We supply builders of farm machines, solar trackers and gates, who now lift and push with hydraulics or by hand.
They need a 12 V electric linear actuator that bolts on between two pins and works outdoors without a controller.

1. Stroke 102 mm; 2,000 N in push and pull, at about 20 mm/s under that load.
2. With the power off it must hold 4,000 N either way, on machines that vibrate.
3. Supply: 12 V DC through a two-core cable of 8 mm diameter, behind a 25 A slow fuse. Swapping the polarity reverses the motion. It must stop itself at both ends and survive a blocked load.
4. Duty: one full stroke out and back at full load without a pause, then a minute's rest.
5. Outdoors, -25 to 60 °C, IP67 at rest.
6. It must fit our brackets: 12.7 mm pins, 31 mm between the cheeks. Both pins parallel within 6° as delivered. A fitter must be able to reset the rear pin's angle without opening the unit.
7. The front end must not turn when it is unpinned.
8. During fitting, the extended front end gets pushed sideways with up to 100 N.
9. Retracted, at most 450 mm from pin to pin. Body at most 95 mm wide and 165 mm high. Mass at most 5.5 kg.
10. Customers add their own reed sensors, which clip into T-slots with a 5 mm mouth. We want a slot on each side.
11. 5,000 a year, at a works cost of no more than 90 euros.

The maker is a general actuator and drives firm. It machines and assembles in house, and has regular suppliers for castings, forgings, mouldings, pressings, extrusions, gears, sheet metal, springs, powder metal, electronics, heat treatment and coating.

---

## What the loads ask for

At the rod, 2,000 N × 0.02 m/s is 40 W. Holding is the harder case: 4,000 N with no power, under vibration. The 25 A fuse limits how much power the drive may waste. The 100 N side push acts on the extended rod, so it sets how far apart the rod's guides stand.

## Where the motor goes

A 12 V, 150 W brushed motor, 63 mm across, is 132 mm long with its end cap.

| Layout | At the brief's limits | Result |
|---|---|---|
| Motor in line behind the screw | 406 + 132 = 538 mm between pins; fitting 450 mm takes 88 mm from the rod's guide span | loses |
| Motor crosswise on a worm | about 36 + 36 + 132 = 204 mm high, against 165 | loses |
| Motor beside the tube | 406 mm between pins, 147 mm high | chosen |

The tube's top is 38 mm above the rod axis and the motor's radius is 31.5 mm. Axes 72 mm apart leave 2.5 mm between them.

I spend the length that this saves on the guides. Extended, the front bush and the rear guide collar are 145 mm apart, and the eye's pin is 146 mm ahead of the bush. A 100 N side push then loads the bush with 200 N. The in-line layout would leave a span of 57 mm and load it with 356 N.

## A thread that drives well and barely holds

Grease on bronze and steel gives a friction of 0.10 to 0.16.

| Screw | Motor power at 2,000 N, worst friction | Holding |
|---|---|---|
| Tr16, lead 2 | 40 / (0.20 × 0.88) = 227 W, about 27 A: over the fuse | safe by itself |
| Ball screw, lead 4 | about 50 W | none by itself; too dear for 90 euros |
| Tr16 x 4 | 40 / (0.35 × 0.88) = 130 W | thread friction is 1.14 times the back-driving torque |

Tr16 x 4 wins, but 1.14 is no margin under vibration, so it gets a brake. A coil spring sits in a fixed drum between motor shaft and pinion. The motor winds it free; the load opens it and locks it. 4,000 N turns the screw back with 4,000 × 0.004 / 2π = 2.5 N m.

The bronze nut has 34.6 mm of thread, which 4,000 N presses with about 5 MPa.

## Ten to one, with a slip in the middle

Two spur stages, 14:49 at module 1 and 14:40 at module 1.5, give exactly 10:1. 3,000 rpm becomes 300 rpm, and 20 mm/s. Their centre distances, 31.5 and 40.5 mm, add up to the 72 mm.

- Needed at the motor: 3.6 N m / (10 × 0.88) + 0.02 for the brake's drag = 0.43 N m.
- Available: 0.48 N m, which gives 2,200 N at the worst friction.

For a blocked load, a current cut-out alone is too slow, and a controller is ruled out. The first wheel therefore slips between two bronze liners, pressed with 510 N by five disc springs in series. 510 × 2 × 0.0119 m × 0.10 to 0.16 is 1.2 to 1.9 N m. Each clutch is set to slip at 2,700 N at the rod. After 0.4 mm of wear the springs still press with 440 N, and the slip force falls to 2,700 × 440 / 510 = 2,330 N. Three springs would fall to 380 N and slip at about 2,010 N, barely above the rated load. Their number is odd, so that the stack bears on the clutch plate with an outer edge and on the nut's small shim with an inner one.

The clutch also lies between brake and screw. At the lowest friction it passes 1.21 × 40/14 = 3.5 N m new and 440 × 2 × 0.0119 × 0.10 × 40/14 = 3.0 N m worn, against the 2.5 N m needed. With three springs a worn clutch would pass only 2.6 N m. The other two cost 3 mm of gearbox length.

## Keeping the thrust out of the tube

Push runs from the screw through its lock nut and a 51100 thrust bearing straight into the rear mount. Pull runs through lock nut, gear, a 51102 bearing, the housing, six M5 screws and the cover: 667 N a screw if evenly shared. The tube sees only side loads and the torque that keeps the rod from turning, so four M4 screws hold each end. A graded shim sets 0.05 mm of end play.

The 28 mm stainless rod has 162 mm² left at its threads, so 4,000 N gives 25 MPa. The front eye has 6 mm of metal ahead of its pin hole. As a built-in beam it sees 4,000 × 13 / 8 / (27.8 × 6² / 6) = 39 MPa in a 4,000 N pull; 3 mm would see 156 MPa, not far below the yield of soft 303. An acetal collar on the nut rides on the backs of the sensor slots and keeps the rod from turning. It also carries a magnet for each slot.

Rings graded by 0.025 mm behind the M24 x 1.5 eye turn its hole in 6° steps, so it ends within 3° of square. The rear mount turns when its outside nut is loosened, against a scale of 5° ticks.

## Stopping without a controller

The motor takes 215 W / 12 V = 18 A at its rated torque. The microswitches carry 5 A, so they switch only the coil of a 30 A relay. Each trips 2 mm before the stroke's end, and the relay brakes the motor through a resistor. The resistor, and the diodes that let the rod leave a tripped switch, are not drawn. Hard stops lie 3 mm beyond each end. A bimetal protector opens after 25 s at 18 A; a full cycle takes 10.2 s.

## Water, air and wires

The rod displaces 63 cm³ a stroke, so the sealed body breathes through a membrane plug. Housing, cover and tube meet metal to metal, with 1.5 mm nitrile cords in 1.15 mm grooves. The rod has a U-cup and a wiper. The motor's tie rods end in blind holes at one end and inside the gearbox at the other.

The cable enters by an M16 gland. One loom joins supply, limit board and motor, under a guard that keeps it off the gears.

## Pieces and how they are made

5,000 a year pays for dies and moulds, and the cost aim rules out milling the housings from solid.

| Pieces | Material | Process and what it asks |
|---|---|---|
| Gear housing, rear cover, front cap, motor cap | aluminium A380 | die-cast; draft, cored holes, stock on machined faces |
| Outer tube | aluminium 6063-T6 | extruded; slots, rails, board grooves and screw ports in one section |
| Rod; front eye | stainless 304; 303 | turned; rod ground for its bush |
| Lead screw, rear mount, lock nut | steel C45 | turned |
| Drive nut, tip guide | phosphor bronze | turned |
| Output gear, clutch pinion, clutch wheel | 16MnCr5 | hobbed, case-hardened, ground |
| Motor pinion, brake driver | sintered steel | pressed; shapes that leave the die along the axis |
| Motor can; shaft | S235 tube; 42CrMo4 | turned |
| Brush holder, wire guard; guide collar | PA6-GF30 V0; acetal | moulded |

Bearings, bushes, seals, winding, magnets, brushes, relay and switches are bought.

## Order of assembly and service

With bush, gear pin, brake drum and dowels pressed into the housing, the motor is built onto it and run before anything else goes on. Then come tube, limit board, rod with screw, front cap, loom and guard, gears, brake and clutch. The cover closes the box last. Grease is for life. The rear pin's angle is reset from outside, with fresh thread locker.

## Check against the brief

| Need | Verdict |
|---|---|
| 1. Force, speed, stroke | to be tested; 2,200 N and 20 mm/s worked out, stroke 102 mm set by switches |
| 2. Hold 4,000 N | to be tested; see weak spots |
| 3. Supply, end stops, jam | to be tested; 18 A at rated torque, 15 to 23 A while the clutch slips; the protector's delay at 15 A, and the clutch's heat until then, have to be worked out before release |
| 4. Duty | to be tested; 10.2 s against 25 s, heat over repeated cycles unknown |
| 5. Weather, IP67 | to be tested |
| 6. Brackets | met: 13 mm holes, ends 27.8 and 25 mm across; ±3° from the rings and about 1° of play leave 2° for setting the rear pin, to be tested; rear angle reset from outside; room beyond the pins to be checked, see weak spots |
| 7. Front end does not turn | met, but for about 1° of play each way |
| 8. 100 N sideways | to be tested; 200 N on the bush is 0.5 MPa |
| 9. Size | met: 406 mm between pins; body 84 × 147 mm |
| 9. Mass | to be tested; 4.9 kg estimated |
| 10. Sensor slots | slots met: two, 5 mm wide; switching by the magnets to be tested |
| 11. Cost | not costed; served by die castings, a plain thread, sintered parts and standard bearings |

Weak spots that are left:

- Through a worn clutch, and without the thread's own friction, the hold is 3.0 / 2.5 = 1.2 times what 4,000 N asks. It has to be tested under vibration.
- A worn clutch slips at 2,330 N, some 16% above the rated load.
- The front eye needs a proof load. It reaches 12.5 mm beyond its pin, and the rear mount 13.5 mm. The brief doesn't say how deep the brackets are, so the room there has to be checked.

design.py (build123d, millimetres) builds the pieces and their assembly, and ends with product, the parts list, where each made piece names the folder of its shop programs. Its other words: bodies: what moves as one, the first standing still; joins: how the copies of a body hold; joints: a tree, each at 0 in the pose drawn; stops: copies that meet at the end of a range; couples: gears, screws, belts and cables; followers: pushed along until they touch; cables: drawn only; order: each copy with the way it comes from, and how far; show: about six seconds of the product at work; stands: false if it is held, hung or bolted down; mounted: what a wall, door or bench holds; yearly: how many are made in a year; spec: the ratings, loads, sizes and flows of such a product; lead: screwed in along its way; aside: pushed off its place meanwhile; drives: what moves each axis; tools: tool points with their payload. Part 1 of 3:

FILE: design.py
"""Heavy-duty 12 V linear actuator: 2,000 N, 102 mm stroke, IP67.

Each piece is built with its Z along the rod, towards the rear mount, and its Y towards the motor.
A station (X_...) is a distance along the rod from the cover's rear face.
"""
import functools
import math

from build123d import *


# Axes
STROKE = 102
RUN_ON, OVERRUN = 2, 3  # a switch trips RUN_ON before the stroke's end, in which the braked motor stops; the hard stop is OVERRUN beyond it
MOTOR_Y = 72  # motor axis above the rod
STOCK = 0.5  # on cast faces that are machined
LEAD_IN, M3_CLEAR, M4_CLEAR, M5_CLEAR = 0.5, 3.4, 4.5, 5.5
PRESS, PIN_M6 = 0.05, 0.012  # oversize of bushes and of dowel pins
TIGHT, SLIP = -0.02, 0.05  # reamers for the holes that grip a dowel pin, and for those that slide onto it
PLASTIC_GRIP = 0.1  # of moulded holes on what is pressed into them
ORING_CORD, ORING_GROOVE_W, ORING_GROOVE_DEPTH = 1.5, 2, 1.15  # for O-rings and moulded seals, a squeeze of 23 %

# Gearbox
BOX_R_ROD, BOX_R_MOTOR = 36, 39
BOX_WALL, BOX_FLOOR, COVER_WALL, COVER_FLOOR = 3, 3.5, 4, 5.5
DRAFT, CORE_DRAFT = 1.5, 1.6
X_SEAM, X_FRONT = -14, -55
X_FLOOR = X_FRONT + BOX_FLOOR
X_COLLAR, COLLAR_R = -61.5, 35.5
X_SEAT, SEAT_GROW, SEAT_TOP_GROW = -67, 2.8, 1
X_SEAT_FLOOR = X_SEAT + BOX_FLOOR
SEAT_POCKET_R, SEAT_CORE_DEPTH, SEAT_RIBS = 31, 7.5, (0, 50, 130, 180, 270)
PILOT_D, PILOT_L, PILOT_WALL, PILOT_GAP = 45, 4, 3, 29  # housing and front cap centre in the tube's bored lugs
PILOT_FIT, X_PILOT = PILOT_D - SLIP, X_SEAT - PILOT_L
COVER_SEAL_INSET, FOOT_SEAL_INSET = 1.9, 1.2  # cover and tube are screwed down on metal, with their seals in grooves
X_NOSE, NOSE_R = -69, 14.5  # the boss that holds the front bush and stops the nut
BOSS_R, HEAD_POCKET_R, X_HEADS = 5.8, 5.1, -5
INNER_BOSS_R = 6.5
OUTER_SCREWS = [(s * x, y) for x, y in ((36, 20), (28.5, -28)) for s in (1, -1)]
UPPER_SCREWS = [(s * 28, 88.5) for s in (1, -1)]
COVER_SCREWS = OUTER_SCREWS + UPPER_SCREWS
X_THREADS = -33.5  # the bosses are cored down to here
DOWELS, DOWEL_D, DOWEL_L, DOWEL_IN = [OUTER_SCREWS[0], UPPER_SCREWS[1]], 7, 10, 6  # sleeves round two screws
COVER_PIN_DEPTH, COVER_DOWEL_DEPTH, COVER_THICK_TO = 4, 4.6, 35  # the floor is thicker round the mount
GLAND_AT, GLAND_D = (13, 92), 16  # M16 x 1.5
VENT_AT, VENT_D, PORT_PITCH = (0, 67.5), 12, 1.5  # M12 x 1.5
X_PORT_BOSS = -6.5
POST_AT, X_POST, EAR_L, EAR_T = (2, 94), -31.5, 11, 2  # a post carries the supply's socket by its ear
SUPPLY_AT = (POST_AT[0] + EAR_L, POST_AT[1])
X_GUARD, GUARD_T, GUARD_W, GUARD_FROM, GUARD_TO = -47.8, 1.5, 45, 17, 54  # the leads run under a guard, ahead of the gears
GUARD_POSTS = [(s * 27.5, 54.5) for s in (1, -1)]
HEADER_Y, HEADER_W, HEADER_H, HEADER_L = 23, 25, 7.5, 12  # the limit board is plugged in through a window in the seat
PLUG_W, PLUG_L = 6, 12.5  # the nose of a two-pole plug
MOTOR_SOCKET = Rot(0, 0, 120) * Pos(23.2, 0)  # on the brush holder; it stands through a window in the floor
TICKS, TICK_R0, TICK_R1, TICK_R2, TICK_DEPTH, TICK_ANGLE = 72, 20, 23.5, 25.5, 0.5, 60
LONG_TICK_EVERY = 9
FRONT_GASKET = 1.5

# Outer tube and front cap
X_TUBE_FRONT = -347.5
TUBE_L = X_SEAT - X_TUBE_FRONT
TUBE_R, TUBE_FLAT_W, TUBE_TOP, TUBE_CORNER = 32, 44, 38, 6.5
TUBE_WALL = 2.5
SLOT_Y, SLOT_W, SLOT_INNER_W, SLOT_FLOOR = -2.5, 5, 6.5, 26.5  # T-slots for reed sensors
SENSOR_MAGNET, SENSOR_MAGNETS = 5, [(s * 18.6, SLOT_Y) for s in (1, -1)]  # on the collar; about 10 mT in the slots
RAIL_W, RAIL_FACE = 10.5, 24.5  # the backs of the slots guide the collar
PORT_R, PORT_ANGLES, PORT_D, PORT_THREAD, PORT_LUG_W = 26, (36, 144, 225, 315), 3.3, 14, 7.7
PORTS = [(PORT_R * math.cos(math.radians(a)), PORT_R * math.sin(math.radians(a))) for a in PORT_ANGLES]
CAP_STOP_D, CAP_STOP_H = 7, 1.2  # feet round the screws limit the gasket's squeeze to 20 %
X_CAP = X_TUBE_FRONT - CAP_STOP_H
CAP_FLANGE, CAP_EAR, CAP_H, CAP_BOSS_R = 5, 3.2, 12, 23
CAP_SPIGOT_D, CAP_SPIGOT_L, CAP_LIP_D, CAP_LIP_L, CAP_PAD_W = 41.5, 18, 29.5, 2, 6.4
SEAL_D, SEAL_H, SEAL_GROOVE, WIPER_H = 38, 7, 8, 4.5
BONDED_SEAL = (4.1, 7.2, 1)  # under the heads of the front screws, whose ports lead inside
WIPER_LIP, LIP_GRIP = 4.5, 0.6  # how far the lip stands out, and its grip on the diameter
ROD_BUSH_D, ROD_BUSH_L, ROD_BUSH_PLAY = 32, 15, 0.06  # ISO 3547, with its bore as pressed in

# Rod, eye and rear mount
ROD_D, X_EYE, EYE_RING = 28, -373.3, 3.5
# The ring behind the eye sets its hole square to the motor: the nut's hexagon gives the nearest 60 degrees, and rings in steps of 0.025 give 6 each.
X_ROD_FRONT = X_EYE + EYE_RING
ROD_FIT, EYE_D = ROD_D - 0.03, ROD_D - 0.2  # the rod is ground to f7 for its bush, which goes on over eye and ring
ROD_BORE, ROD_THREAD, ROD_PITCH, ROD_THREAD_L = 22, 24, 1.5, 29
ROD_CORE_D, ROD_CORE_L = 22.4, 32
EYE_L, EYE_HOLE_AT, EYE_SINK = 21.5, 12.5, 13.8
SPIGOT_L, RELIEF_D, RELIEF_W = 26.5, 21.8, 2.5  # M24 x 1.5 on eye and nut
PIN_HOLE = 13  # for the 12.7 mm pins of the mounting brackets
MOUNT_D, X_MOUNT_END, X_MOUNT_HOLE, MOUNT_SINK = 25, 37, 23.5, 16
MOUNT_THREAD, MOUNT_PITCH, X_MOUNT_THREAD = 27, 1.5, 8.7
MOUNT_PILOT, MOUNT_FLANGE_D, X_MOUNT_SEAT, MOUNT_SEAL_D = 28, 38, -6, 31
MOUNT_NUT_AF, MOUNT_NUT_H = 34, 7
NUT_SEAT_D, X_MOUNT_NUT = 35, -0.2  # spot-faced and masked, so that the nut bears on bare metal

# Lead screw Tr16 x 4 and its nut
SCREW_D, LEAD, SCREW_ROOT, NUT_MINOR, NUT_MAJOR = 16, 4, 11.5, 12, 16.5
FLANK, GROOVE_TIP = 15, 1.4
NUT_AF, NUT_HEX_L, NUT_STEP_D, NUT_STEP_L = 27, 18, 26, 3.1
NUT_L = NUT_HEX_L + NUT_STEP_L + SPIGOT_L
NUT_RECESS_D, NUT_RECESS_L = 17, 13  # with the rod's bore, a store for grease
X_NUT_REAR = X_NOSE - OVERRUN
X_NUT_FRONT = X_NUT_REAR - NUT_L
X_ROD_REAR = X_NUT_FRONT + SPIGOT_L
ROD_L = X_ROD_REAR - X_ROD_FRONT
X_TIP = X_NUT_FRONT - STROKE - OVERRUN
NUT_PHASE = (X_TIP + LEAD / 2 - X_NUT_FRONT) % LEAD
TIP_D, TIP_L, TIP_GUIDE_D, TIP_GUIDE_L = 8, 8, 21.7, 12
RUNOUT_D, RUNOUT_L = 11.3, 6
FRONT_JOURNAL, GEAR_SEAT, REAR_JOURNAL, RUNNING = 15, 12, 10, 0.03
THRUST_H, FRONT_THRUST_D, REAR_THRUST_D, BALL_D = 9, 28, 24, 4.762  # 51102 and 51100
FRONT_BUSH_D, FRONT_BUSH_L, REAR_BUSH_D, REAR_BUSH_L = 21, 15, 14, 10  # sold with the bore oversize; drawn as pressed in on a mandrel, which leaves H7
X_GEAR, GEAR_W, GEAR_HUB_L = -44, 12, 14
LOCKNUT_AF, LOCKNUT_H, LOCKNUT_PITCH = 18, 6, 1
X_FRONT_THRUST = X_GEAR - THRUST_H
X_LOCKNUT = X_GEAR + GEAR_HUB_L
THRUST_SHIM, END_PLAY = 0.5, 0.05  # the shim is chosen in steps of 0.05, from two depths gauged at the open seam
X_REAR_THRUST = X_LOCKNUT + LOCKNUT_H + END_PLAY + THRUST_SHIM + THRUST_H
X_SCREW_END = X_REAR_THRUST + REAR_BUSH_L
KEY_W, KEY_L, KEY_DEPTH, KEYWAY_W, KEYWAY_TO = 4, 12, 2.5, 4.05, 7.8  # DIN 6885, hub D10
X_KEY = X_GEAR + GEAR_HUB_L / 2

# Gears as (module, teeth, shift)
MOTOR_PINION, CLUTCH_WHEEL = (1, 14, 0.3), (1, 49, -0.3)
CLUTCH_PINION, OUTPUT_GEAR = (1.5, 14, 0.3), (1.5, 40, -0.3)
BACKLASH = 0.06  # on each gear, in modules
GEAR_RADIUS = 0.8  # in the corners of hardened gears
PIN_Y = OUTPUT_GEAR[0] * (OUTPUT_GEAR[1] + CLUTCH_PINION[1]) / 2
PIN_D, PIN_L, X_PIN, X_PIN_FRONT_BOSS, X_PIN_REAR_BOSS, SHIM = 8, 48, -52, -46, -7.5, 1
PIN_FIT, PIN_SEAT, PIN_SOCKET = PIN_D - 0.02, PIN_D - 0.05, PIN_D + 0.02  # f7 for the ISO 3547 bushes; tight in the housing, and the cover slides on
PIN_BOSS_R = 7.5
X_CLUTCH = X_PIN_FRONT_BOSS + SHIM
CLUTCH_L = X_PIN_REAR_BOSS - X_PIN_FRONT_BOSS - 2 * SHIM - 0.2
CLUTCH_TEETH_L, CLUTCH_BORE, HUB_D, HUB_AF, HUB_THREAD = 14, 10, 16, 13.5, 15
PLATE_D, PLATE_T, LINER_D, LINER_T, WHEEL_W, WHEEL_WEB = 35, 1.8, 30, 1, 8, 3
DISCS, DISC_OD, DISC_ID, DISC_T, DISC_H = 5, 31.5, 16.3, 0.8, 1.45  # in series, each 1.85 high when free: 510 N, and still 440 N after 0.4 of wear; an odd number ends on the shim with an inner edge
X_PLATE = X_CLUTCH + CLUTCH_TEETH_L
X_WEB = X_PLATE + PLATE_T + LINER_T
X_DISCS = X_WEB + WHEEL_WEB + LINER_T + PLATE_T
X_CLUTCH_NUT = X_DISCS + DISCS * DISC_H + SHIM

# Holding brake between motor shaft and pinion
# The driver pushes a tang so that the spring winds in and turns; the pinion's finger pushes it so that the spring opens and locks in the drum.
DRUM_D, DRUM_BORE, DRUM_L, X_DRUM, DRUM_SEAT = 24, 20, 15.5, -49.5, 5
X_DRIVER, DRIVER_SEAT, DRIVER_FLAT, DRIVER_HUB_D = -46.5, 8, 3, 11.4
BRAKE_FLANGE_D, BRAKE_FLANGE, DOG_D, DOG_L = 19, 2.5, 17, 9.5
FINGER_ARC, DOG_GAP = 100, 16  # degrees; a tang lies in each gap
SPRING_WIRE, SPRING_PITCH, SPRING_TURNS, SPRING_GRIP = 1, 1.05, 8, 0.4  # drawn as fitted; when free it is larger by its grip
TANG_TIP_R, TANG_BEND = 6.2, 1.5
X_DOGS = X_DRIVER + BRAKE_FLANGE
X_MOTOR_PINION, MOTOR_PINION_W, PINION_SEAT = X_DOGS + DOG_L + 0.1 + BRAKE_FLANGE, 11, 6
X_CIRCLIP, CIRCLIP_GROOVE, CIRCLIP_T = X_MOTOR_PINION + MOTOR_PINION_W + 0.2, 5, 0.7

# Motor
CAN_D, X_CAN_FRONT = 63, -171
CAN_L = X_FRONT - X_CAN_FRONT
CAN_BORE, CAN_REGISTER, CAN_REGISTER_L, REGISTER_INSIDE = 56, 62, 6.5, 52
CAN_RECESS_D, CAN_RECESS_L = 57, 23  # room for the brush holder
END_FLANGE, END_BOSS_D, END_BOSS_H = 4, 38, 12.5
END_SPIGOT_D, END_SPIGOT_L, END_BORE_DEPTH = 59, 9.5, 13.5
BEARING_BORE, BEARING_D, BEARING_W, WAVE_H = 10, 30, 9, 1.5  # 6200
BEARING_SEAT = BEARING_D - 0.02  # N7, in the housing
X_DRIVE_BEARING = -61
X_END_BEARING = X_CAN_FRONT - END_BORE_DEPTH + WAVE_H
X_TIE_NUTS, TIE_R, TIE_L, TIE_OUT = -49.5, 24.5, 126, 6.2
TIE_RODS = [(s * TIE_R, 0) for s in (1, -1)]
CAN_PIN_AT, CAN_PIN_D, CAN_PIN_L, CAN_NOTCH_W, CAN_NOTCH_DEPTH = (0, 29.3), 2, 10, 2.5, 1.6  # sets the magnets square to the brushes
SHAFT_D, SHAFT_NECK, SHAFT_COLLAR_D, COMMUTATOR_SEAT = 12, 9, 14, 13
COMMUTATOR_D, COMMUTATOR_L, X_COMMUTATOR = 20, 19, -64.5
CORE_D, CORE_L, SLOTS, END_TURNS = 43, 55, 12, 11
X_CORE = X_COMMUTATOR - COMMUTATOR_L - END_TURNS - CORE_L
MAGNET_BORE, MAGNET_L, MAGNET_ARC = 44.2, 61, 116
BRUSH_T, BRUSH_W, BRUSH_PLAY, BRUSH_TOP, BRUSH_END, BRUSH_WALL = 8, 10, 0.1, 20, 26, 0.5  # each runs in a brass box
BRUSH_BOX_T, BRUSH_BOX_W = BRUSH_T + 2 * BRUSH_WALL, BRUSH_W + 2 * BRUSH_WALL
BRUSH_WIRE, BRUSH_COIL_D, BRUSH_TURNS = 0.4, 6, 5
HOLDER_D, HOLDER_HOLE, HOLDER_T, HOLDER_WALL, HOLDER_PILOT_L = 56, 23, 2.5, 2, 2
BRIDGE_R, BRIDGE_L = 17.8, 5
X_HOLDER_SEAT, BEARING_BOSS_R = -63.5, 18  # the holder is screwed to the boss of the drive end's bearing
X_HOLDER = X_HOLDER_SEAT - HOLDER_T
HOLDER_SCREW_R, HOLDER_SCREW_ANGLE = 22, 152
HOLDER_SCREWS = [tuple(Vector(s * HOLDER_SCREW_R, 0).rotate(Axis.Z, HOLDER_SCREW_ANGLE))[:2] for s in (1, -1)]
PROTECTOR_PINS, TERMINAL_D, TERMINAL_OUT = [(-22, -9.8), (-10, -21.8)], 2, 3.5
POLES = [(0, s * 3.3) for s in (1, -1)]  # of the two-pole plugs
MOTOR_POLES = [tuple((MOTOR_SOCKET * Pos(*pole)).position)[:2] for pole in POLES]

# Limit switches, their board and the cams that press them
BOARD_Y, BOARD_T, BOARD_W, BOARD_L = 29.5, 1.6, 38.7, TUBE_L - 0.4
X_BOARD = X_SEAT - 0.2
SWITCH_L, SWITCH_H, SWITCH_T, SWITCH_ACROSS = 27.8, 15.9, 10.3, 2  # V3 size
LEVER_HINGE, LEVER_L, PLUNGER_AT, ROLLER_R, ROLLER_UP = (-11.5, 8.2), 25, 17.8, 2.4, 3.6
LEVER_TILT, LEVER_TRIP, LEVER_ON_CREST, LEVER_SWING = 6.9, 3.9, 5.8, 7.7  # degrees; the roller trips at 1.7 mm, is lifted 2.5 and bottoms at 3.3
# Each switch slides in cross slots by its own scatter, is set on a gauge to trip within 0.1, and is then soldered.
# With 0.54 of play in collar and board, that is 0.64 of the 0.8 which the cam has each way, and 0.8 mm of stroke.
SWITCH_SETTING = 1.2
SWITCH_PINS = [(-9, -9.6), (15.5, 4.5), (15.5, -1.5)]  # common, normally closed, normally open
SWITCH_PEGS = [(-11.1, 5.15), (11.1, -5.15)]
WEB_T, FORK_L, SOCKET_L = 3, 7, 13
CAM_ANGLE, CAM_FOOT, CAM_TOP, CAM_T = 40, 20, 26.6, 5  # the ramp's tip clears a free roller by 1.9
CAM_WEB_W, CAM_WEB_TOP = 29.6, 18.4
X_WEB_FRONT = X_ROD_REAR + 0.05
ROLLER_TRIPPED, ROLLER_ON_CREST = (Vector(LEVER_HINGE) + Vector(LEVER_L, ROLLER_UP).rotate(Axis.Z, LEVER_TILT - pressed) for pressed in (LEVER_TRIP, LEVER_ON_CREST))
CAM_CREST = ROLLER_ON_CREST.Y + ROLLER_R - SWITCH_ACROSS
CAM_REACH = (ROLLER_R / math.cos(math.radians(CAM_ANGLE)) + ROLLER_TRIPPED.Y - SWITCH_ACROSS - CAM_CREST) / math.tan(math.radians(CAM_ANGLE))
SWITCH_LEAD = ROLLER_TRIPPED.X - CAM_REACH + RUN_ON
# (station, the way that its lever points): each cam comes from the hinge's side
SWITCHES = [(X_WEB_FRONT + WEB_T - SWITCH_LEAD, 1), (X_WEB_FRONT - STROKE + SWITCH_LEAD, -1)]
X_HEADER_PINS, HEADER_POLES = X_BOARD - 9.5, (9, 3, -3, -9)  # the supply's pair, then the motor's
X_RELAY, RELAY_SIZE = -129, (13, 12, 10)
RELAY_CONTACTS, RELAY_COIL = [(4, -3.5), (-4, 0), (4, 3.5)], [(-4.5, -4.6), (-4.5, 4.6)]  # common, normally closed, normally open
X_RESISTOR, RESISTOR_PITCH = -140, 22.4

# Tapped holes as (thread, tap drill, thread depth, drill depth)
TAP_COVER, TAP_M3, TAP_GUARD = (5, 4.2, 13, 15), (3, 2.5, 7.5, 9.5), (4, 3.3, 5.6, 6.7)
TAP_M4, TAP_TIP = (4, 3.3, 9, 10.2), (5, 4.2, 12.5, 15)

BASE = (Align.CENTER, Align.CENTER, Align.MIN)
TOP = (Align.CENTER, Align.CENTER, Align.MAX)


# Sketches and cutters that several pieces share

def section(points):
    """Half the section of a round piece, from (diameter, z) corners."""
    with BuildSketch(Plane.XZ) as half:
        Polygon(*[(d / 2, z) for d, z in points], align=None)
    return half.sketch


def corners(sketch):
    """The vertices at which a sketch's outline kinks."""
    def kinks(v):
        a, b = [e.tangent_at(0 if (e @ 0 - Vector(v)).length < 1e-4 else 1) for e in sketch.edges() if min((e @ t - Vector(v)).length for t in (0, 1)) < 1e-4]
        return abs(a.dot(b)) < 0.999
    return sketch.vertices().filter_by(kinks)


def round_cutter(points):
    with BuildPart() as cutter:
        revolve(section(points), Axis.Z)
    return cutter.part


def point_length(d):
    """Length of a 140 degree drill's point."""
    return d / 2 * math.tan(math.radians(20))


def bore(d, depth, lead=LEAD_IN):
    """A flat-bottomed bore with a lead-in, down from z = 0."""
    return round_cutter([(0, 0), (d + 2 * lead, 0), (d, -lead), (d, -depth), (0, -depth)])


def reamed(d, depth):
    """A blind reamed hole with the flat-bottomed pilot under it."""
    return round_cutter([(0, 0), (d + 0.6, 0), (d, -0.3), (d, -depth), (d - 0.2, -depth), (d - 0.2, -depth - 0.6), (0, -depth - 0.6)])


def tapped(d, drill, thread, depth):
    return round_cutter([(0, 0), (d, 0), (d, -thread), (drill, -thread), (drill, -depth), (0, -depth - point_length(drill))])


def core_pin(d, height, draft):
    """A cone of diameter d at z = 0; a negative height hangs down."""
    return round_cutter([(0, 0), (d, 0), (d - 2 * abs(height) * math.tan(math.radians(draft)), height), (0, height)])


def boss(r, height, draft=2, root=0.8):
    """A drafted boss of radius r, blended into the floor that it stands on; a negative height hangs down."""
    sunk = -math.copysign(0.5, height)
    with BuildPart() as piece:
        with BuildSketch(Plane.XZ) as half:
            Polygon((0, sunk), (r + root, sunk), (r + root, 0), (r, 0), (r - abs(height) * math.tan(math.radians(draft)), height), (0, height), align=None)
            fillet(half.vertices().sort_by_distance((r, 0))[0], root)
        revolve(axis=Axis.Z)
    return piece.part


def drafted(outline, wide_z, narrow_z, angle):
    """An outline that lies at wide_z, drawn in by the draft angle towards narrow_z."""
    with BuildPart() as prism:
        extrude(outline, abs(narrow_z - wide_z), dir=(0, 0, 1), taper=angle)
    return Pos(0, 0, wide_z) * (prism.part if narrow_z > wide_z else prism.part.mirror(Plane.XY))


def at_level(z, points):
    return [(x, y, z) for x, y in points]


def from_front(z, points):
    """Places for cutters that enter from the front."""
    return [Location((x, y, z), (180, 0, 0)) for x, y in points]


def on_motor(points):
    return [(x, MOTOR_Y + y) for x, y in points]


def box_outline(inset=0):
    """The gearbox's plain outline: two arcs and their tangents."""
    low, high = BOX_R_ROD - inset, BOX_R_MOTOR - inset
    sine = (BOX_R_MOTOR - BOX_R_ROD) / MOTOR_Y
    cosine = math.sqrt(1 - sine**2)
    a, b = (low * cosine, -low * sine), (high * cosine, MOTOR_Y - high * sine)
    with BuildSketch() as outline:
        with BuildLine():
            Line(a, b)
            ThreePointArc(b, (0, MOTOR_Y + high), (-b[0], b[1]))
            Line((-b[0], b[1]), (-a[0], a[1]))
            ThreePointArc((-a[0], a[1]), (0, -low), a)
        make_face()
    return outline.sketch


def box_outside():
    with BuildSketch() as outline:
        add(box_outline())
        with Locations(*OUTER_SCREWS):
            Circle(BOSS_R)
        fillet(corners(outline), 3)
    return outline.sketch


def box_inside(outer_boss=INNER_BOSS_R, upper_boss=INNER_BOSS_R, wall=BOX_WALL, blend=2.6):
    with BuildSketch() as outline:
        add(box_outline(wall))
        for screws, r in ((OUTER_SCREWS, outer_boss), (UPPER_SCREWS, upper_boss)):
            with Locations(*screws):
                Circle(r, mode=Mode.SUBTRACT)
        fillet(corners(outline), blend)
    return outline.sketch


def tube_outline(grow=0, top_grow=0, waist=6):
    with BuildSketch() as outline:
        Circle(TUBE_R + grow)
        with Locations((0, TUBE_TOP / 2)):
            RectangleRounded(TUBE_FLAT_W + 2 * top_grow, TUBE_TOP + 2 * top_grow, TUBE_CORNER + top_grow)
        fillet(outline.vertices().filter_by_position(Axis.Y, 15, 29), waist)
    return outline.sketch


def cover_seal_line():
    """Runs along the rim, and inside the screws."""
    with BuildSketch() as line:
        add(box_outline(COVER_SEAL_INSET))
        for place in COVER_SCREWS:
            with Locations(place):
                Circle((DOWEL_D if place in DOWELS else M5_CLEAR) / 2 + COVER_SEAL_INSET, mode=Mode.SUBTRACT)
        fillet(corners(line), 3.7)
    return line.sketch


def foot_seal_line():
    """Follows the tube's wall, round the backs of its slots."""
    with BuildSketch() as line:
        add(tube_outline(-FOOT_SEAL_INSET, -FOOT_SEAL_INSET, 6 + FOOT_SEAL_INSET))
        with Locations(*[(s * TUBE_R, SLOT_Y) for s in (1, -1)]):
            Rectangle(2 * (TUBE_R - SLOT_FLOOR + FOOT_SEAL_INSET), SLOT_INNER_W + 2 * FOOT_SEAL_INSET, mode=Mode.SUBTRACT)
        fillet(corners(line), 1.5)
    return line.sketch


def seal_groove(line):
    """The groove for a moulded seal, up from z = 0."""
    outer, inner = (Face(line.wire().offset_2d(way * ORING_GROOVE_W / 2)) for way in (1, -1))
    with BuildPart() as cutter:
        extrude(outer - inner, ORING_GROOVE_DEPTH, dir=(0, 0, 1))
    return cutter.part


def moulded_seal(line):
    path = line.wire()
    with BuildPart() as seal:
        with BuildSketch(Plane(origin=path @ 0, z_dir=path % 0)):
            Circle(ORING_CORD / 2)
        sweep(path=path)
    return seal.part


def gear_diameters(module, teeth, shift):
    """Tip and root diameter."""
    return module * (teeth + 2 * shift + 2), module * (teeth + 2 * shift - 2.5)


def gear_outline(module, teeth, shift):
    """Involute teeth of 20 degrees; the first stands on +X."""
    pressure = math.radians(20)
    tip, root = (d / 2 for d in gear_diameters(module, teeth, shift))
    base = module * teeth / 2 * math.cos(pressure)
    involute = lambda angle: math.tan(angle) - angle
    half = lambda r: (math.pi / 2 + 2 * shift * math.tan(pressure) - BACKLASH) / teeth + involute(pressure) - involute(math.acos(min(base / r, 1)))
    polar = lambda r, angle: (r * math.cos(angle), r * math.sin(angle))
    foot = root + 0.25 * module
    radii = [foot + (tip - foot) * k / 4 for k in range(5)]
    step = 2 * math.pi / teeth
    with BuildSketch() as outline:
        with BuildLine():
            for k in range(teeth):
                a = k * step
                Spline(*[polar(r, a - half(r)) for r in radii])
                ThreePointArc(polar(tip, a - half(tip)), polar(tip, a), polar(tip, a + half(tip)))
                Spline(*[polar(r, a + half(r)) for r in reversed(radii)])
                ThreePointArc(polar(foot, a + half(foot)), polar(root, a + step / 2), polar(foot, a + step - half(foot)))
        make_face()
    return outline.sketch


def thread_turn(floor_d, open_d):
    """One turn of the trapezoidal groove, which has its floor at floor_d and widens towards open_d."""
    wide = GROOVE_TIP + abs(open_d - floor_d) * math.tan(math.radians(FLANK))
    with BuildPart() as turn:
        with BuildLine() as path:
            Helix(LEAD, LEAD, floor_d / 2)
        sweep(section([(floor_d, -GROOVE_TIP / 2), (open_d, -wide / 2), (open_d, wide / 2), (floor_d, GROOVE_TIP / 2)]), path.line, is_frenet=True)
    return turn.part


# Gearbox

def housing_room():
    """The room for the gears, and the pocket behind the tube's seat."""
    with BuildPart() as room:
        add(drafted(box_inside(), X_SEAM + STOCK, X_FLOOR, CORE_DRAFT))
        fillet(room.faces().sort_by(Axis.Z)[0].edges(), 0.8)
        with Locations((0, 0, X_FLOOR)):
            add(core_pin(2 * SEAT_POCKET_R, X_SEAT_FLOOR - X_FLOOR, 2.8))
        fillet(room.faces().sort_by(Axis.Z)[0].edges(), 0.6)
    return room.part


def housing_pilot():
    """The ring on which the tube is centred, as cast; it is open under the limit board."""
    inside, outside = PILOT_D - 2 * PILOT_WALL, PILOT_D + 2 * STOCK
    with BuildPart() as pilot:
        revolve(section([(inside, X_SEAT), (outside + 0.4, X_SEAT), (outside, X_PILOT), (inside + 0.4, X_PILOT)]), Axis.Z)
        with BuildSketch(mode=Mode.PRIVATE) as gap:
            Rectangle(PILOT_GAP, PILOT_D, align=(Align.CENTER, Align.MIN))
        add(drafted(gap.sketch, X_PILOT, X_SEAT, 3), mode=Mode.SUBTRACT)
    return pilot.part


def housing_windows():
    """For the limit board's plug and for the motor's socket; both narrow towards the front."""
    with BuildSketch() as board:
        with Locations((0, HEADER_Y)):
            RectangleRounded(HEADER_W + 1.8, HEADER_H + 1.6, 2.5)
    with BuildSketch() as motor:
        with Locations(Pos(0, MOTOR_Y) * MOTOR_SOCKET):
            RectangleRounded(PLUG_W + 3.4, PLUG_L + 3.4, 1.2)
    return [drafted(board.sketch, X_SEAT_FLOOR, X_SEAT - STOCK, 3), drafted(motor.sketch, X_FLOOR, X_FRONT - STOCK, 3)]


@functools.cache
def housing_casting():
    """The gear housing as it leaves the die."""
    with BuildPart() as casting:
        add(drafted(box_outside(), X_SEAM + STOCK, X_FRONT, DRAFT))
        fillet(casting.faces().sort_by(Axis.Z)[0].edges(), 1.5)
        # seat of the outer tube, with the nose
        add(drafted(tube_outline(SEAT_GROW, SEAT_TOP_GROW), X_FRONT + 2, X_SEAT - STOCK, DRAFT))
        with Locations((0, 0, X_SEAT)):
            add(core_pin(2 * NOSE_R, X_NOSE - X_SEAT - STOCK, 4))
        add(housing_pilot())
        # a web fills the wedges between seat and collar
        with BuildSketch(mode=Mode.PRIVATE) as web:
            with Locations((0, TUBE_TOP + 2)):
                Rectangle(37, 5)
        add(drafted(web.sketch, X_FRONT + 1, X_COLLAR + 1.5, 3))
        # collar of the motor
        with BuildSketch(Plane.XZ) as collar:
            Polygon((0, X_FRONT + 1), (COLLAR_R + 0.2, X_FRONT + 1), (COLLAR_R - 0.1, X_COLLAR), (0, X_COLLAR), align=None)
            fillet(collar.vertices().group_by(Axis.Y)[0].sort_by(Axis.X)[-1], 1.5)
        ring = revolve(axis=Axis.Z, mode=Mode.PRIVATE)
        with Locations((0, MOTOR_Y)):
            add(ring)
            add(round_cutter([(0, X_COLLAR), (CAN_REGISTER - 0.7, X_COLLAR), (CAN_REGISTER - 1.2, X_FRONT - STOCK), (0, X_FRONT - STOCK)]), mode=Mode.SUBTRACT)
        # boss of the motor's bearing, with two lugs for the brush holder
        with BuildSketch(mode=Mode.PRIVATE) as hub:
            with Locations((0, MOTOR_Y)):
                Circle(BEARING_BOSS_R)
                SlotCenterToCenter(2 * HOLDER_SCREW_R, 7, rotation=HOLDER_SCREW_ANGLE)
            fillet(corners(hub), 1)
        add(drafted(hub.sketch, X_FRONT - STOCK, X_HOLDER_SEAT - STOCK, 2))
        add(housing_room(), mode=Mode.SUBTRACT)
        # the seat is cored out behind the switch channel
        with BuildSketch(mode=Mode.PRIVATE) as channel:
            with Locations((0, TUBE_TOP - BOX_WALL)):
                RectangleRounded(TUBE_FLAT_W - 2 * BOX_WALL, 20, TUBE_CORNER - BOX_WALL, align=(Align.CENTER, Align.MAX))
            Circle(SEAT_POCKET_R + 1.3, mode=Mode.SUBTRACT)
            fillet(corners(channel), 1.2)
        add(drafted(channel.sketch, X_SEAT - STOCK, X_SEAT + SEAT_CORE_DEPTH, 2.8), mode=Mode.SUBTRACT)
        # bosses and ribs inside
        with Locations((0, 0, X_SEAT_FLOOR)):
            add(boss(15.3, X_FRONT_THRUST + STOCK - X_SEAT_FLOOR, 3))
            with Locations(*[Rot(0, 0, angle) * Pos(23, 0) for angle in SEAT_RIBS]):
                Wedge(18, 9, 4.4, 0, 0.4, 18, 4, rotation=(90, 0, 0), align=(Align.CENTER, Align.MIN, Align.CENTER))
        with Locations((0, PIN_Y, X_FLOOR)):
            add(boss(PIN_BOSS_R, X_PIN_FRONT_BOSS + STOCK - X_FLOOR, 4))
        with Locations((0, MOTOR_Y, X_FLOOR)):
            add(boss(17.5, X_DRUM - X_FLOOR, 5))
        with Locations((0, MOTOR_Y, X_DRUM)):
            add(boss(15.3, DRUM_SEAT, 4))
        with Locations(*at_level(X_FLOOR, on_motor(TIE_RODS))):
            add(boss(4.6, X_TIE_NUTS - X_FLOOR, 5, 0.6))
        with Locations((*POST_AT, X_FLOOR)):
            add(boss(3.6, X_POST - X_FLOOR, 1.6, 0.6))
        with Locations(*at_level(X_FLOOR, GUARD_POSTS)):
            add(boss(4.2, X_GUARD - X_FLOOR, 3, 0.6))
        # cored holes
        add(housing_windows(), mode=Mode.SUBTRACT)
        with Locations((0, 0, X_FRONT_THRUST + STOCK)):
            add(core_pin(FRONT_BUSH_D - STOCK, X_NOSE - X_FRONT_THRUST - 2 * STOCK, 2.3), mode=Mode.SUBTRACT)
        with Locations((0, PIN_Y, X_PIN_FRONT_BOSS + STOCK)):
            add(core_pin(PIN_D - STOCK, X_PIN - X_PIN_FRONT_BOSS - STOCK, 3.8), mode=Mode.SUBTRACT)
        with Locations(*at_level(X_SEAM + STOCK, COVER_SCREWS)):
            add(core_pin(DOWEL_D - 0.3, X_THREADS - X_SEAM - STOCK, 2.15), mode=Mode.SUBTRACT)
        with Locations(*at_level(X_THREADS, COVER_SCREWS)):
            add(core_pin(TAP_COVER[1] - STOCK, -TAP_COVER[2], 2.65), mode=Mode.SUBTRACT)
        with Locations((0, MOTOR_Y)):
            add(round_cutter([(0, X_HOLDER_SEAT - STOCK), (BEARING_D - 0.5, X_HOLDER_SEAT - STOCK), (BEARING_D - 1.5, X_DRIVE_BEARING + BEARING_W - STOCK), (22, X_DRIVE_BEARING + BEARING_W - STOCK),
                              (21.6, X_DRUM + STOCK), (DRUM_D - 1.1, X_DRUM + STOCK), (DRUM_D - 0.5, X_DRUM + DRUM_SEAT), (0, X_DRUM + DRUM_SEAT)]), mode=Mode.SUBTRACT)
    return casting.part


def make_gear_housing():
    with BuildPart() as housing:
        add(housing_casting())
        split(bisect_by=Plane.XY.offset(X_SEAM), keep=Keep.BOTTOM)
        with Locations((0, 0, X_NOSE)):
            Cylinder(NOSE_R + 1, 1, align=TOP, mode=Mode.SUBTRACT)
        add(round_cutter([(PILOT_FIT, X_SEAT), (120, X_SEAT), (120, X_PILOT), (PILOT_FIT - 2 * LEAD_IN, X_PILOT), (PILOT_FIT, X_PILOT + LEAD_IN)]), mode=Mode.SUBTRACT)
        with Locations((0, 0, X_SEAT)):
            add(seal_groove(foot_seal_line()), mode=Mode.SUBTRACT)
        with Locations((0, 0, X_FRONT_THRUST)):
            Cylinder(FRONT_THRUST_D / 2 + 2, 1, align=BASE, mode=Mode.SUBTRACT)
            add(bore(FRONT_BUSH_D, X_FRONT_THRUST - X_NOSE), mode=Mode.SUBTRACT)
        with Locations((0, PIN_Y, X_PIN_FRONT_BOSS)):
            Cylinder(9, 1, align=BASE, mode=Mode.SUBTRACT)
            add(reamed(PIN_SEAT, X_PIN_FRONT_BOSS - X_PIN), mode=Mode.SUBTRACT)
        with Locations(*at_level(X_SEAM, DOWELS)):
            add(reamed(DOWEL_D + TIGHT, DOWEL_IN), mode=Mode.SUBTRACT)
        with Locations(*at_level(X_THREADS, COVER_SCREWS)):
            add(tapped(*TAP_COVER), mode=Mode.SUBTRACT)
        with Locations((*POST_AT, X_POST), *from_front(X_HOLDER_SEAT, on_motor(HOLDER_SCREWS))):
            add(tapped(*TAP_M3), mode=Mode.SUBTRACT)
        with Locations(*at_level(X_GUARD, GUARD_POSTS)):
            add(tapped(*TAP_GUARD), mode=Mode.SUBTRACT)
        with Locations((0, MOTOR_Y, X_DRUM + DRUM_SEAT)):
            add(bore(DRUM_D, DRUM_SEAT), mode=Mode.SUBTRACT)
        with Locations(*from_front(X_HOLDER_SEAT, [(0, MOTOR_Y)])):
            Cylinder(REGISTER_INSIDE / 2, 1, align=BASE, mode=Mode.SUBTRACT)
            add(bore(BEARING_SEAT, X_DRIVE_BEARING + BEARING_W - X_HOLDER_SEAT), mode=Mode.SUBTRACT)
        with Locations((0, MOTOR_Y)):
            add(round_cutter([(REGISTER_INSIDE, X_COLLAR), (CAN_REGISTER + 1, X_COLLAR), (CAN_REGISTER, X_COLLAR + LEAD_IN), (CAN_REGISTER, X_FRONT), (REGISTER_INSIDE, X_FRONT)]), mode=Mode.SUBTRACT)
        for places, d in ((TIE_RODS, M4_CLEAR), ([CAN_PIN_AT], CAN_PIN_D)):
            with Locations(*at_level(X_TIE_NUTS, on_motor(places))):
                Cylinder(d / 2, X_TIE_NUTS - X_FRONT + STOCK, align=TOP, mode=Mode.SUBTRACT)
        with Locations(*at_level(X_SEAT, PORTS)):
            Cylinder(M4_CLEAR / 2, BOX_FLOOR, align=BASE, mode=Mode.SUBTRACT)
    return housing.part


def cover_room(rim):
    with BuildPart() as room:
        add(drafted(box_inside(HEAD_POCKET_R + 4.2, HEAD_POCKET_R + 2.6, COVER_WALL, 5), rim, -COVER_FLOOR, 3))
        fillet(room.faces().sort_by(Axis.Z)[-1].edges(), 1.2)
        with BuildSketch(mode=Mode.PRIVATE) as thin:
            add(box_outline(COVER_WALL + 1.7))
            with Locations(*UPPER_SCREWS):
                Circle(HEAD_POCKET_R + 4.3, mode=Mode.SUBTRACT)
            with Locations((0, COVER_THICK_TO)):
                Rectangle(100, 100, align=(Align.CENTER, Align.MAX), mode=Mode.SUBTRACT)
            fillet(corners(thin), 5)
        add(drafted(thin.sketch, -COVER_FLOOR, -BOX_FLOOR, 10))
        fillet(room.faces().sort_by(Axis.Z)[-1].edges(), 1)
        with Locations((*GLAND_AT, rim)):
            add(core_pin(GLAND_D + 1.6, X_PORT_BOSS - rim, 3))  # way for the gland's tap, past a screw's boss
    return room.part


@functools.cache
def cover_casting():
    """The rear cover as it leaves the die."""
    rim = X_SEAM - STOCK
    with BuildPart() as casting:
        add(drafted(box_outline(), rim, 0, DRAFT))
        fillet(casting.faces().sort_by(Axis.Z)[-1].edges(), 1.5)
        add(drafted(box_outside(), rim, X_HEADS, DRAFT))
        add(cover_room(rim), mode=Mode.SUBTRACT)
        with Locations((0, 0, -COVER_FLOOR)):
            add(boss(MOUNT_FLANGE_D / 2 + 1, X_MOUNT_SEAT - STOCK + COVER_FLOOR, 10, 0.5))
        with Locations((0, PIN_Y, -BOX_FLOOR)):
            add(boss(PIN_BOSS_R, X_PIN_REAR_BOSS - STOCK + BOX_FLOOR, 4))
        for place, d in ((GLAND_AT, GLAND_D), (VENT_AT, VENT_D)):
            with Locations((*place, -BOX_FLOOR)):
                add(boss(d / 2 + 3, X_PORT_BOSS + BOX_FLOOR, 6))
            with Locations((*place, X_PORT_BOSS)):
                add(core_pin(d - 2, -X_PORT_BOSS, 4), mode=Mode.SUBTRACT)
        # pockets for the screw heads, open towards the rim
        for x, y in COVER_SCREWS:
            outward = math.degrees(math.atan2(y - MOTOR_Y, x) if (x, y) in UPPER_SCREWS else math.atan2(min(y, 0), x))
            with BuildSketch(mode=Mode.PRIVATE) as pocket:
                with Locations(Location((x, y), outward) * Pos(5, 0)):
                    SlotCenterToCenter(10, 2 * HEAD_POCKET_R)
            add(drafted(pocket.sketch, 0, X_HEADS, 4.5), mode=Mode.SUBTRACT)
        # cored holes
        with Locations((0, 0, X_MOUNT_SEAT - STOCK)):
            add(core_pin(MOUNT_PILOT - STOCK, STOCK - X_MOUNT_SEAT, 4), mode=Mode.SUBTRACT)
        with Locations((0, PIN_Y, X_PIN_REAR_BOSS - STOCK)):
            add(core_pin(PIN_D - STOCK, COVER_PIN_DEPTH + STOCK, 4.1), mode=Mode.SUBTRACT)
        with Locations(*at_level(rim, COVER_SCREWS)):
            add(core_pin(M5_CLEAR - STOCK, X_HEADS - rim, 3.2), mode=Mode.SUBTRACT)
    return casting.part


def tick(end):
    """One engraved tick of the scale by which the rear mount's angle is set."""
    half = TICK_DEPTH * math.tan(math.radians(TICK_ANGLE / 2))
    with BuildPart() as groove:
        with BuildSketch(Plane.YZ.offset(TICK_R0)):
            Polygon((-half, 0), (0, -TICK_DEPTH), (half, 0), align=None)
        extrude(amount=end - TICK_R0)
        with Locations((TICK_R0, 0), (end, 0)):
            Cone(0, half, TICK_DEPTH, align=TOP)
    return groove.part


def make_rear_cover():
    with BuildPart() as cover:
        add(cover_casting())
        split(bisect_by=Plane.XY.offset(X_SEAM), keep=Keep.TOP)
        with Locations((0, 0, X_SEAM)):
            add(seal_groove(cover_seal_line()), mode=Mode.SUBTRACT)
        add(groove(MOUNT_SEAL_D, X_MOUNT_SEAT, X_MOUNT_SEAT + ORING_GROOVE_DEPTH, MOUNT_SEAL_D + 2 * ORING_GROOVE_W), mode=Mode.SUBTRACT)
        Cylinder(NUT_SEAT_D / 2, -X_MOUNT_NUT, align=TOP, mode=Mode.SUBTRACT)
        with Locations(*from_front(X_MOUNT_SEAT, [(0, 0)])):
            Cylinder(MOUNT_FLANGE_D / 2 + 2, 1, align=BASE, mode=Mode.SUBTRACT)
            add(bore(MOUNT_PILOT, -X_MOUNT_SEAT), mode=Mode.SUBTRACT)
        with Locations(*from_front(X_PIN_REAR_BOSS, [(0, PIN_Y)])):
            Cylinder(9, 1, align=BASE, mode=Mode.SUBTRACT)
            add(reamed(PIN_SOCKET, COVER_PIN_DEPTH), mode=Mode.SUBTRACT)
        with Locations(*from_front(X_SEAM, DOWELS)):
            add(reamed(DOWEL_D + SLIP, COVER_DOWEL_DEPTH), mode=Mode.SUBTRACT)
        with Locations(*at_level(X_HEADS, COVER_SCREWS)):
            Cylinder(M5_CLEAR / 2, X_HEADS - X_SEAM, align=TOP, mode=Mode.SUBTRACT)
        for place, d in ((GLAND_AT, GLAND_D), (VENT_AT, VENT_D)):
            with Locations(place):
                Cylinder(d / 2, -X_PORT_BOSS, align=TOP, mode=Mode.SUBTRACT)
        with Locations(*[Rot(0, 0, 360 * k / TICKS) for k in range(TICKS) if k % LONG_TICK_EVERY]):
            add(tick(TICK_R1), mode=Mode.SUBTRACT)
        with PolarLocations(0, TICKS // LONG_TICK_EVERY):
            add(tick(TICK_R2), mode=Mode.SUBTRACT)
    return cover.part


def make_cover_gasket():
    return moulded_seal(cover_seal_line())


def make_wire_guard():
    """Roofs the leads in; its skirts stand on the housing's floor."""
    (post_x, post_y), tail = GUARD_POSTS[0], GUARD_TO + 6
    with BuildPart() as guard:
        with BuildSketch() as roof:
            Polygon((0, GUARD_FROM), (GUARD_W / 2, GUARD_FROM), (GUARD_W / 2, post_y - 12), (post_x + 4.5, post_y - 3), (post_x + 4.5, tail),
                    (GUARD_W / 2 - 2, tail), (GUARD_W / 2 - 2, GUARD_TO), (0, GUARD_TO), align=None)
            mirror(about=Plane.YZ)
            fillet(corners(roof), 1)
            with Locations((0, PIN_Y)):
                Circle(PIN_BOSS_R + 0.6, mode=Mode.SUBTRACT)
            with Locations(*GUARD_POSTS):
                Circle(M4_CLEAR / 2, mode=Mode.SUBTRACT)
        extrude(amount=GUARD_T, dir=(0, 0, 1))
        with BuildSketch():
            with Locations(*[(s * (GUARD_W / 2 - 1), tail - 1) for s in (1, -1)]):
                RectangleRounded(GUARD_T, 34, 0.5, align=(Align.CENTER, Align.MAX))
        extrude(amount=X_FLOOR - X_GUARD, taper=1)
    return guard.part


MOUNT_BACK = X_REAR_THRUST - 2
MOUNT_OUTSIDE = [(MOUNT_D - 1.6, X_MOUNT_END), (MOUNT_D, X_MOUNT_END - 0.8), (MOUNT_D, X_MOUNT_THREAD), (MOUNT_THREAD, X_MOUNT_THREAD - 1), (MOUNT_THREAD, -1.5),
                 (MOUNT_PILOT - RUNNING, -2), (MOUNT_PILOT - RUNNING, X_MOUNT_SEAT), (MOUNT_FLANGE_D - 1, X_MOUNT_SEAT), (MOUNT_FLANGE_D, X_MOUNT_SEAT - 0.5), (MOUNT_FLANGE_D, MOUNT_BACK)]

MOUNT_INSIDE = [(REAR_THRUST_D + 1, MOUNT_BACK), (REAR_THRUST_D + 1, X_REAR_THRUST), (REAR_BUSH_D + 1, X_REAR_THRUST), (REAR_BUSH_D, X_REAR_THRUST + 0.5),
                (REAR_BUSH_D, X_SCREW_END + 0.5), (12, X_SCREW_END + 0.5), (12, X_SCREW_END + 2)]
MOUNT_RELIEF = (24.8, -1.5, 0.8)  # (diameter, from, to)


def groove(d, start, end, outside=80):
    return round_cutter([(d, start), (outside, start), (outside, end), (d, end)])


def pin_hole(d, sink):
    """The cross hole of a mount of diameter d, countersunk from both sides; it runs along X."""
    lead = (sink - PIN_HOLE) / 2
    return round_cutter([(0, d / 2), (sink, d / 2), (PIN_HOLE, d / 2 - lead), (PIN_HOLE, lead - d / 2), (sink, -d / 2), (0, -d / 2)]).rotate(Axis.Y, 90)


def make_rear_mount():
    with BuildPart() as mount:
        revolve(section([(0, X_MOUNT_END), *MOUNT_OUTSIDE, *MOUNT_INSIDE, (0, MOUNT_INSIDE[-1][1] + point_length(12))]), Axis.Z)
        add(groove(*MOUNT_RELIEF), mode=Mode.SUBTRACT)
        with Locations((0, 0, X_MOUNT_HOLE)):
            add(pin_hole(MOUNT_D, MOUNT_SINK), mode=Mode.SUBTRACT)
    return mount.part


def hexagon_chamfer(af):
    """The 30 degree cone that takes a hexagon's corners off, as (diameter, depth)."""
    inner, outer = af - 0.4, 1.2 * af
    return [(inner, 0), (outer, (outer - inner) / 2 * math.tan(math.radians(30)))]


def hexagon(af, height, lower=True):
    cone = hexagon_chamfer(af)
    with BuildPart() as piece:
        revolve(section([(0, 0), *[(d, drop * lower) for d, drop in cone], *[(d, height - drop) for d, drop in cone[::-1]], (0, height)]), Axis.Z)
        with BuildSketch():
            RegularPolygon(af / 2, 6, major_radius=False)
        extrude(amount=height, mode=Mode.INTERSECT)
    return piece.part


def make_mount_nut():
    with BuildPart() as nut:
        add(hexagon(MOUNT_NUT_AF, MOUNT_NUT_H))
        Hole(MOUNT_THREAD / 2)
    return nut.part


# Outer tube and front cap

def tube_section():
    """The extruded profile."""
    inner_w, ports = TUBE_FLAT_W / 2 - TUBE_WALL, [Location(p, a) for p, a in zip(PORTS, PORT_ANGLES)]
    with BuildSketch() as room:
        add(tube_outline(-TUBE_WALL, -TUBE_WALL, 2))
        with Locations(*[(s * (RAIL_FACE + 5), SLOT_Y) for s in (1, -1)]):
            RectangleRounded(10, RAIL_W, 1, mode=Mode.SUBTRACT)
        # lugs, with stock for the pilots' bores
        with Locations(*[port * Pos(-3, 0) for port in ports]):
            SlotCenterToCenter(6, PORT_LUG_W, mode=Mode.SUBTRACT)
        Circle(PILOT_D / 2 - 0.4)
        fillet(corners(room), 0.8)
        # grooves for the limit board
        with Locations(*[(s * (inner_w + 0.5), BOARD_Y - 0.1) for s in (1, -1)]):
            RectangleRounded(5, 1.6, 0.5, align=(Align.CENTER, Align.MAX), mode=Mode.SUBTRACT)
        with Locations(*[(s * (inner_w + 0.5), BOARD_Y + BOARD_T + 0.3) for s in (1, -1)]):
            RectangleRounded(5, 6, 0.5, align=(Align.CENTER, Align.MIN), mode=Mode.SUBTRACT)
        # screw ports, open to the inside
        with Locations(*ports):
            Circle(PORT_D / 2)
            Rectangle(4.5, 1.7, align=(Align.MAX, Align.CENTER))
    with BuildSketch() as profile:
        add(tube_outline())
        add(room.sketch, mode=Mode.SUBTRACT)
        with Locations(*[(s * TUBE_R, SLOT_Y) for s in (1, -1)]):
            Rectangle(6, SLOT_W, mode=Mode.SUBTRACT)
        with Locations(*[(s * (SLOT_FLOOR + 1.6), SLOT_Y) for s in (1, -1)]):
            RectangleRounded(3.2, SLOT_INNER_W, 0.5, mode=Mode.SUBTRACT)
    return profile.sketch


def make_outer_tube():
    with BuildPart() as tube:
        extrude(tube_section(), TUBE_L, dir=(0, 0, 1))
        with Locations(*at_level(0, PORTS), *at_level(TUBE_L - PORT_THREAD, PORTS)):
            Cylinder(4 / 2, PORT_THREAD, align=BASE, mode=Mode.SUBTRACT)
        with Locations(*from_front(0, [(0, 0)]), (0, 0, TUBE_L)):
            add(bore(PILOT_D, PILOT_L + 0.5), mode=Mode.SUBTRACT)
    return tube.part


def make_front_gasket():
    with BuildPart() as gasket:
        with BuildSketch():
            add(tube_outline())
            Circle(CAP_SPIGOT_D / 2 + 0.6, mode=Mode.SUBTRACT)
            with Locations(*[(s * TUBE_R, SLOT_Y) for s in (1, -1)]):
                RectangleRounded(6, SLOT_W, 0.6, mode=Mode.SUBTRACT)
            with Locations(*[Location(p, a) * Pos(-3, 0) for p, a in zip(PORTS, PORT_ANGLES)]):
                SlotCenterToCenter(6, CAP_STOP_D + 0.4, mode=Mode.SUBTRACT)
        extrude(amount=FRONT_GASKET)
    return gasket.part


def make_foot_gasket():
    return moulded_seal(foot_seal_line())


CAP_SEAL_FLOOR = WIPER_H + SEAL_GROOVE - CAP_H
CAP_BUSH_FLOOR, CAP_PILOT_END = CAP_SEAL_FLOOR + CAP_LIP_L, CAP_STOP_H + PILOT_L  # a lip stops the bush and backs the seal


@functools.cache
def cap_casting():
    with BuildPart() as casting:
        add(drafted(tube_outline(), 0, -CAP_FLANGE, 2.5))
        # the ear over the switch channel is thinner than the round flange
        add(round_cutter([(2 * TUBE_R - 3, -CAP_FLANGE), (2 * TUBE_R + 1, -CAP_EAR), (100, -CAP_EAR), (100, -CAP_FLANGE)]), mode=Mode.SUBTRACT)
        with BuildSketch(Plane.XZ) as dome:
            Polygon((0, -CAP_FLANGE), (CAP_BOSS_R + 0.6, -CAP_FLANGE), (CAP_BOSS_R - 0.8, -CAP_H), (0, -CAP_H), align=None)
            fillet(dome.vertices().group_by(Axis.Y)[0].sort_by(Axis.X)[-1], 1.2)
        revolve(axis=Axis.Z)
        with Locations(*at_level(-CAP_FLANGE, PORTS)):
            add(core_pin(8.2, CAP_FLANGE - CAP_H, -3), mode=Mode.SUBTRACT)  # room for the screw heads
        add(boss(CAP_SPIGOT_D / 2, CAP_SPIGOT_L, 1.5, 0.5))
        with Locations(*PORTS):
            add(core_pin(CAP_STOP_D, CAP_STOP_H + STOCK, 5))
        # four pads are the pilot
        with BuildSketch(mode=Mode.PRIVATE) as pads:
            with Locations(*[Rot(0, 0, angle) * Pos(PILOT_D / 2 + STOCK + 0.2, 0) for angle in PORT_ANGLES]):
                Rectangle(5, CAP_PAD_W, align=(Align.MAX, Align.CENTER))
        for pad in pads.faces():
            add(drafted(pad, 0, CAP_PILOT_END, 3))
        add(round_cutter([(0, -CAP_H), (SEAL_D - 0.5, -CAP_H), (SEAL_D - 1.5, CAP_SEAL_FLOOR - STOCK), (CAP_LIP_D + 0.3, CAP_SEAL_FLOOR - STOCK), (CAP_LIP_D, CAP_BUSH_FLOOR + STOCK),
                          (ROD_BUSH_D - 1.6, CAP_BUSH_FLOOR + STOCK), (ROD_BUSH_D - 0.5, CAP_SPIGOT_L), (0, CAP_SPIGOT_L)]), mode=Mode.SUBTRACT)
    return casting.part


def make_front_cap():
    with BuildPart() as cap:
        add(cap_casting())
        with Locations(*from_front(-CAP_H, [(0, 0)])):
            add(bore(SEAL_D, CAP_H + CAP_SEAL_FLOOR), mode=Mode.SUBTRACT)
        with Locations((0, 0, CAP_SPIGOT_L)):
            add(bore(ROD_BUSH_D, CAP_SPIGOT_L - CAP_BUSH_FLOOR), mode=Mode.SUBTRACT)
        add(round_cutter([(PILOT_FIT, CAP_STOP_H), (2 * TUBE_R, CAP_STOP_H), (2 * TUBE_R, CAP_PILOT_END), (PILOT_FIT - 2 * LEAD_IN, CAP_PILOT_END), (PILOT_FIT, CAP_PILOT_END - LEAD_IN)]), mode=Mode.SUBTRACT)
        with Locations(*at_level(CAP_STOP_H, PORTS)):
            Cylinder(M4_CLEAR / 2, CAP_STOP_H + CAP_FLANGE, align=TOP, mode=Mode.SUBTRACT)
    return cap.part


# The moving rod

ROD_END_OUTSIDE, RING_END_OUTSIDE = ([(d - 0.6, 0), (d, 0.3)] for d in (ROD_FIT, EYE_D))
ROD_END_INSIDE = [(ROD_THREAD + 0.4, 0), (ROD_THREAD, 0.2), (ROD_THREAD, ROD_THREAD_L), (ROD_CORE_D, ROD_THREAD_L), (ROD_CORE_D, ROD_CORE_L), (ROD_BORE, ROD_CORE_L)]
EYE_SPIGOT_L, EYE_RELIEF = EYE_RING + SPIGOT_L, (RELIEF_D, EYE_RING, EYE_RING + RELIEF_W)
EYE_RING_BORE = ROD_THREAD + SLIP


def make_rod():
    far = lambda points: [(d, ROD_L - z) for d, z in points]
    with BuildPart() as rod:
        revolve(section([*ROD_END_OUTSIDE, *far(ROD_END_OUTSIDE[::-1]), *far(ROD_END_INSIDE), *ROD_END_INSIDE[::-1]]), Axis.Z)
    return rod.part


def make_eye_ring():
    with BuildPart() as spacer:
        revolve(section([(EYE_RING_BORE, 0), *RING_END_OUTSIDE, *[(d, EYE_RING - z) for d, z in RING_END_OUTSIDE[::-1]], (EYE_RING_BORE, EYE_RING)]), Axis.Z)
    return spacer.part


def make_front_eye():
    with BuildPart() as eye:
        revolve(section([(0, -EYE_L), (EYE_D - 2, -EYE_L), (EYE_D, 1 - EYE_L), (EYE_D, 0), (ROD_THREAD, 0), (ROD_THREAD, EYE_SPIGOT_L - 1), (ROD_THREAD - 2, EYE_SPIGOT_L), (0, EYE_SPIGOT_L)]), Axis.Z)
        add(groove(*EYE_RELIEF), mode=Mode.SUBTRACT)
        with Locations((0, 0, EYE_HOLE_AT - EYE_L)):
            add(pin_hole(EYE_D, EYE_SINK), mode=Mode.SUBTRACT)
    return eye.part


def make_drive_nut():
    with BuildPart() as nut:
        revolve(section([(0, 0), (ROD_THREAD - 2, 0), (ROD_THREAD, 1), (ROD_THREAD, SPIGOT_L), (NUT_STEP_D, SPIGOT_L), (NUT_STEP_D, SPIGOT_L + NUT_STEP_L), (0, SPIGOT_L + NUT_STEP_L)]), Axis.Z)
        add(groove(RELIEF_D, SPIGOT_L - RELIEF_W, SPIGOT_L), mode=Mode.SUBTRACT)
        with Locations((0, 0, NUT_L - NUT_HEX_L)):
            add(hexagon(NUT_AF, NUT_HEX_L, lower=False))
        Hole(NUT_MINOR / 2)
        Cylinder(NUT_RECESS_D / 2, NUT_RECESS_L, align=BASE, mode=Mode.SUBTRACT)
        turn = thread_turn(NUT_MAJOR, NUT_MINOR - 0.4)
        for k in range(NUT_RECESS_L // LEAD - 2, math.ceil(NUT_L / LEAD) + 1):
            with Locations((0, 0, NUT_PHASE + k * LEAD)):
                add(turn, mode=Mode.SUBTRACT)
    return nut.part


def fork_outline():
    """The two shoes that straddle the rails of the tube."""
    with BuildSketch() as forks:
        with Locations(*[(s * (RAIL_FACE - 0.3), SLOT_Y) for s in (1, -1)]):
            RectangleRounded(4.8, RAIL_W + 5, 1)
        with Locations(*[(s * (RAIL_FACE + 4.8), SLOT_Y) for s in (1, -1)]):
            RectangleRounded(10, RAIL_W + 0.4, 0.6, mode=Mode.SUBTRACT)
    return forks.sketch


def hub_outline():
    with BuildSketch() as hub:
        RegularPolygon(NUT_AF / 2 + 2.7, 6, major_radius=False)
        fillet(hub.vertices(), 3)
    return hub.sketch
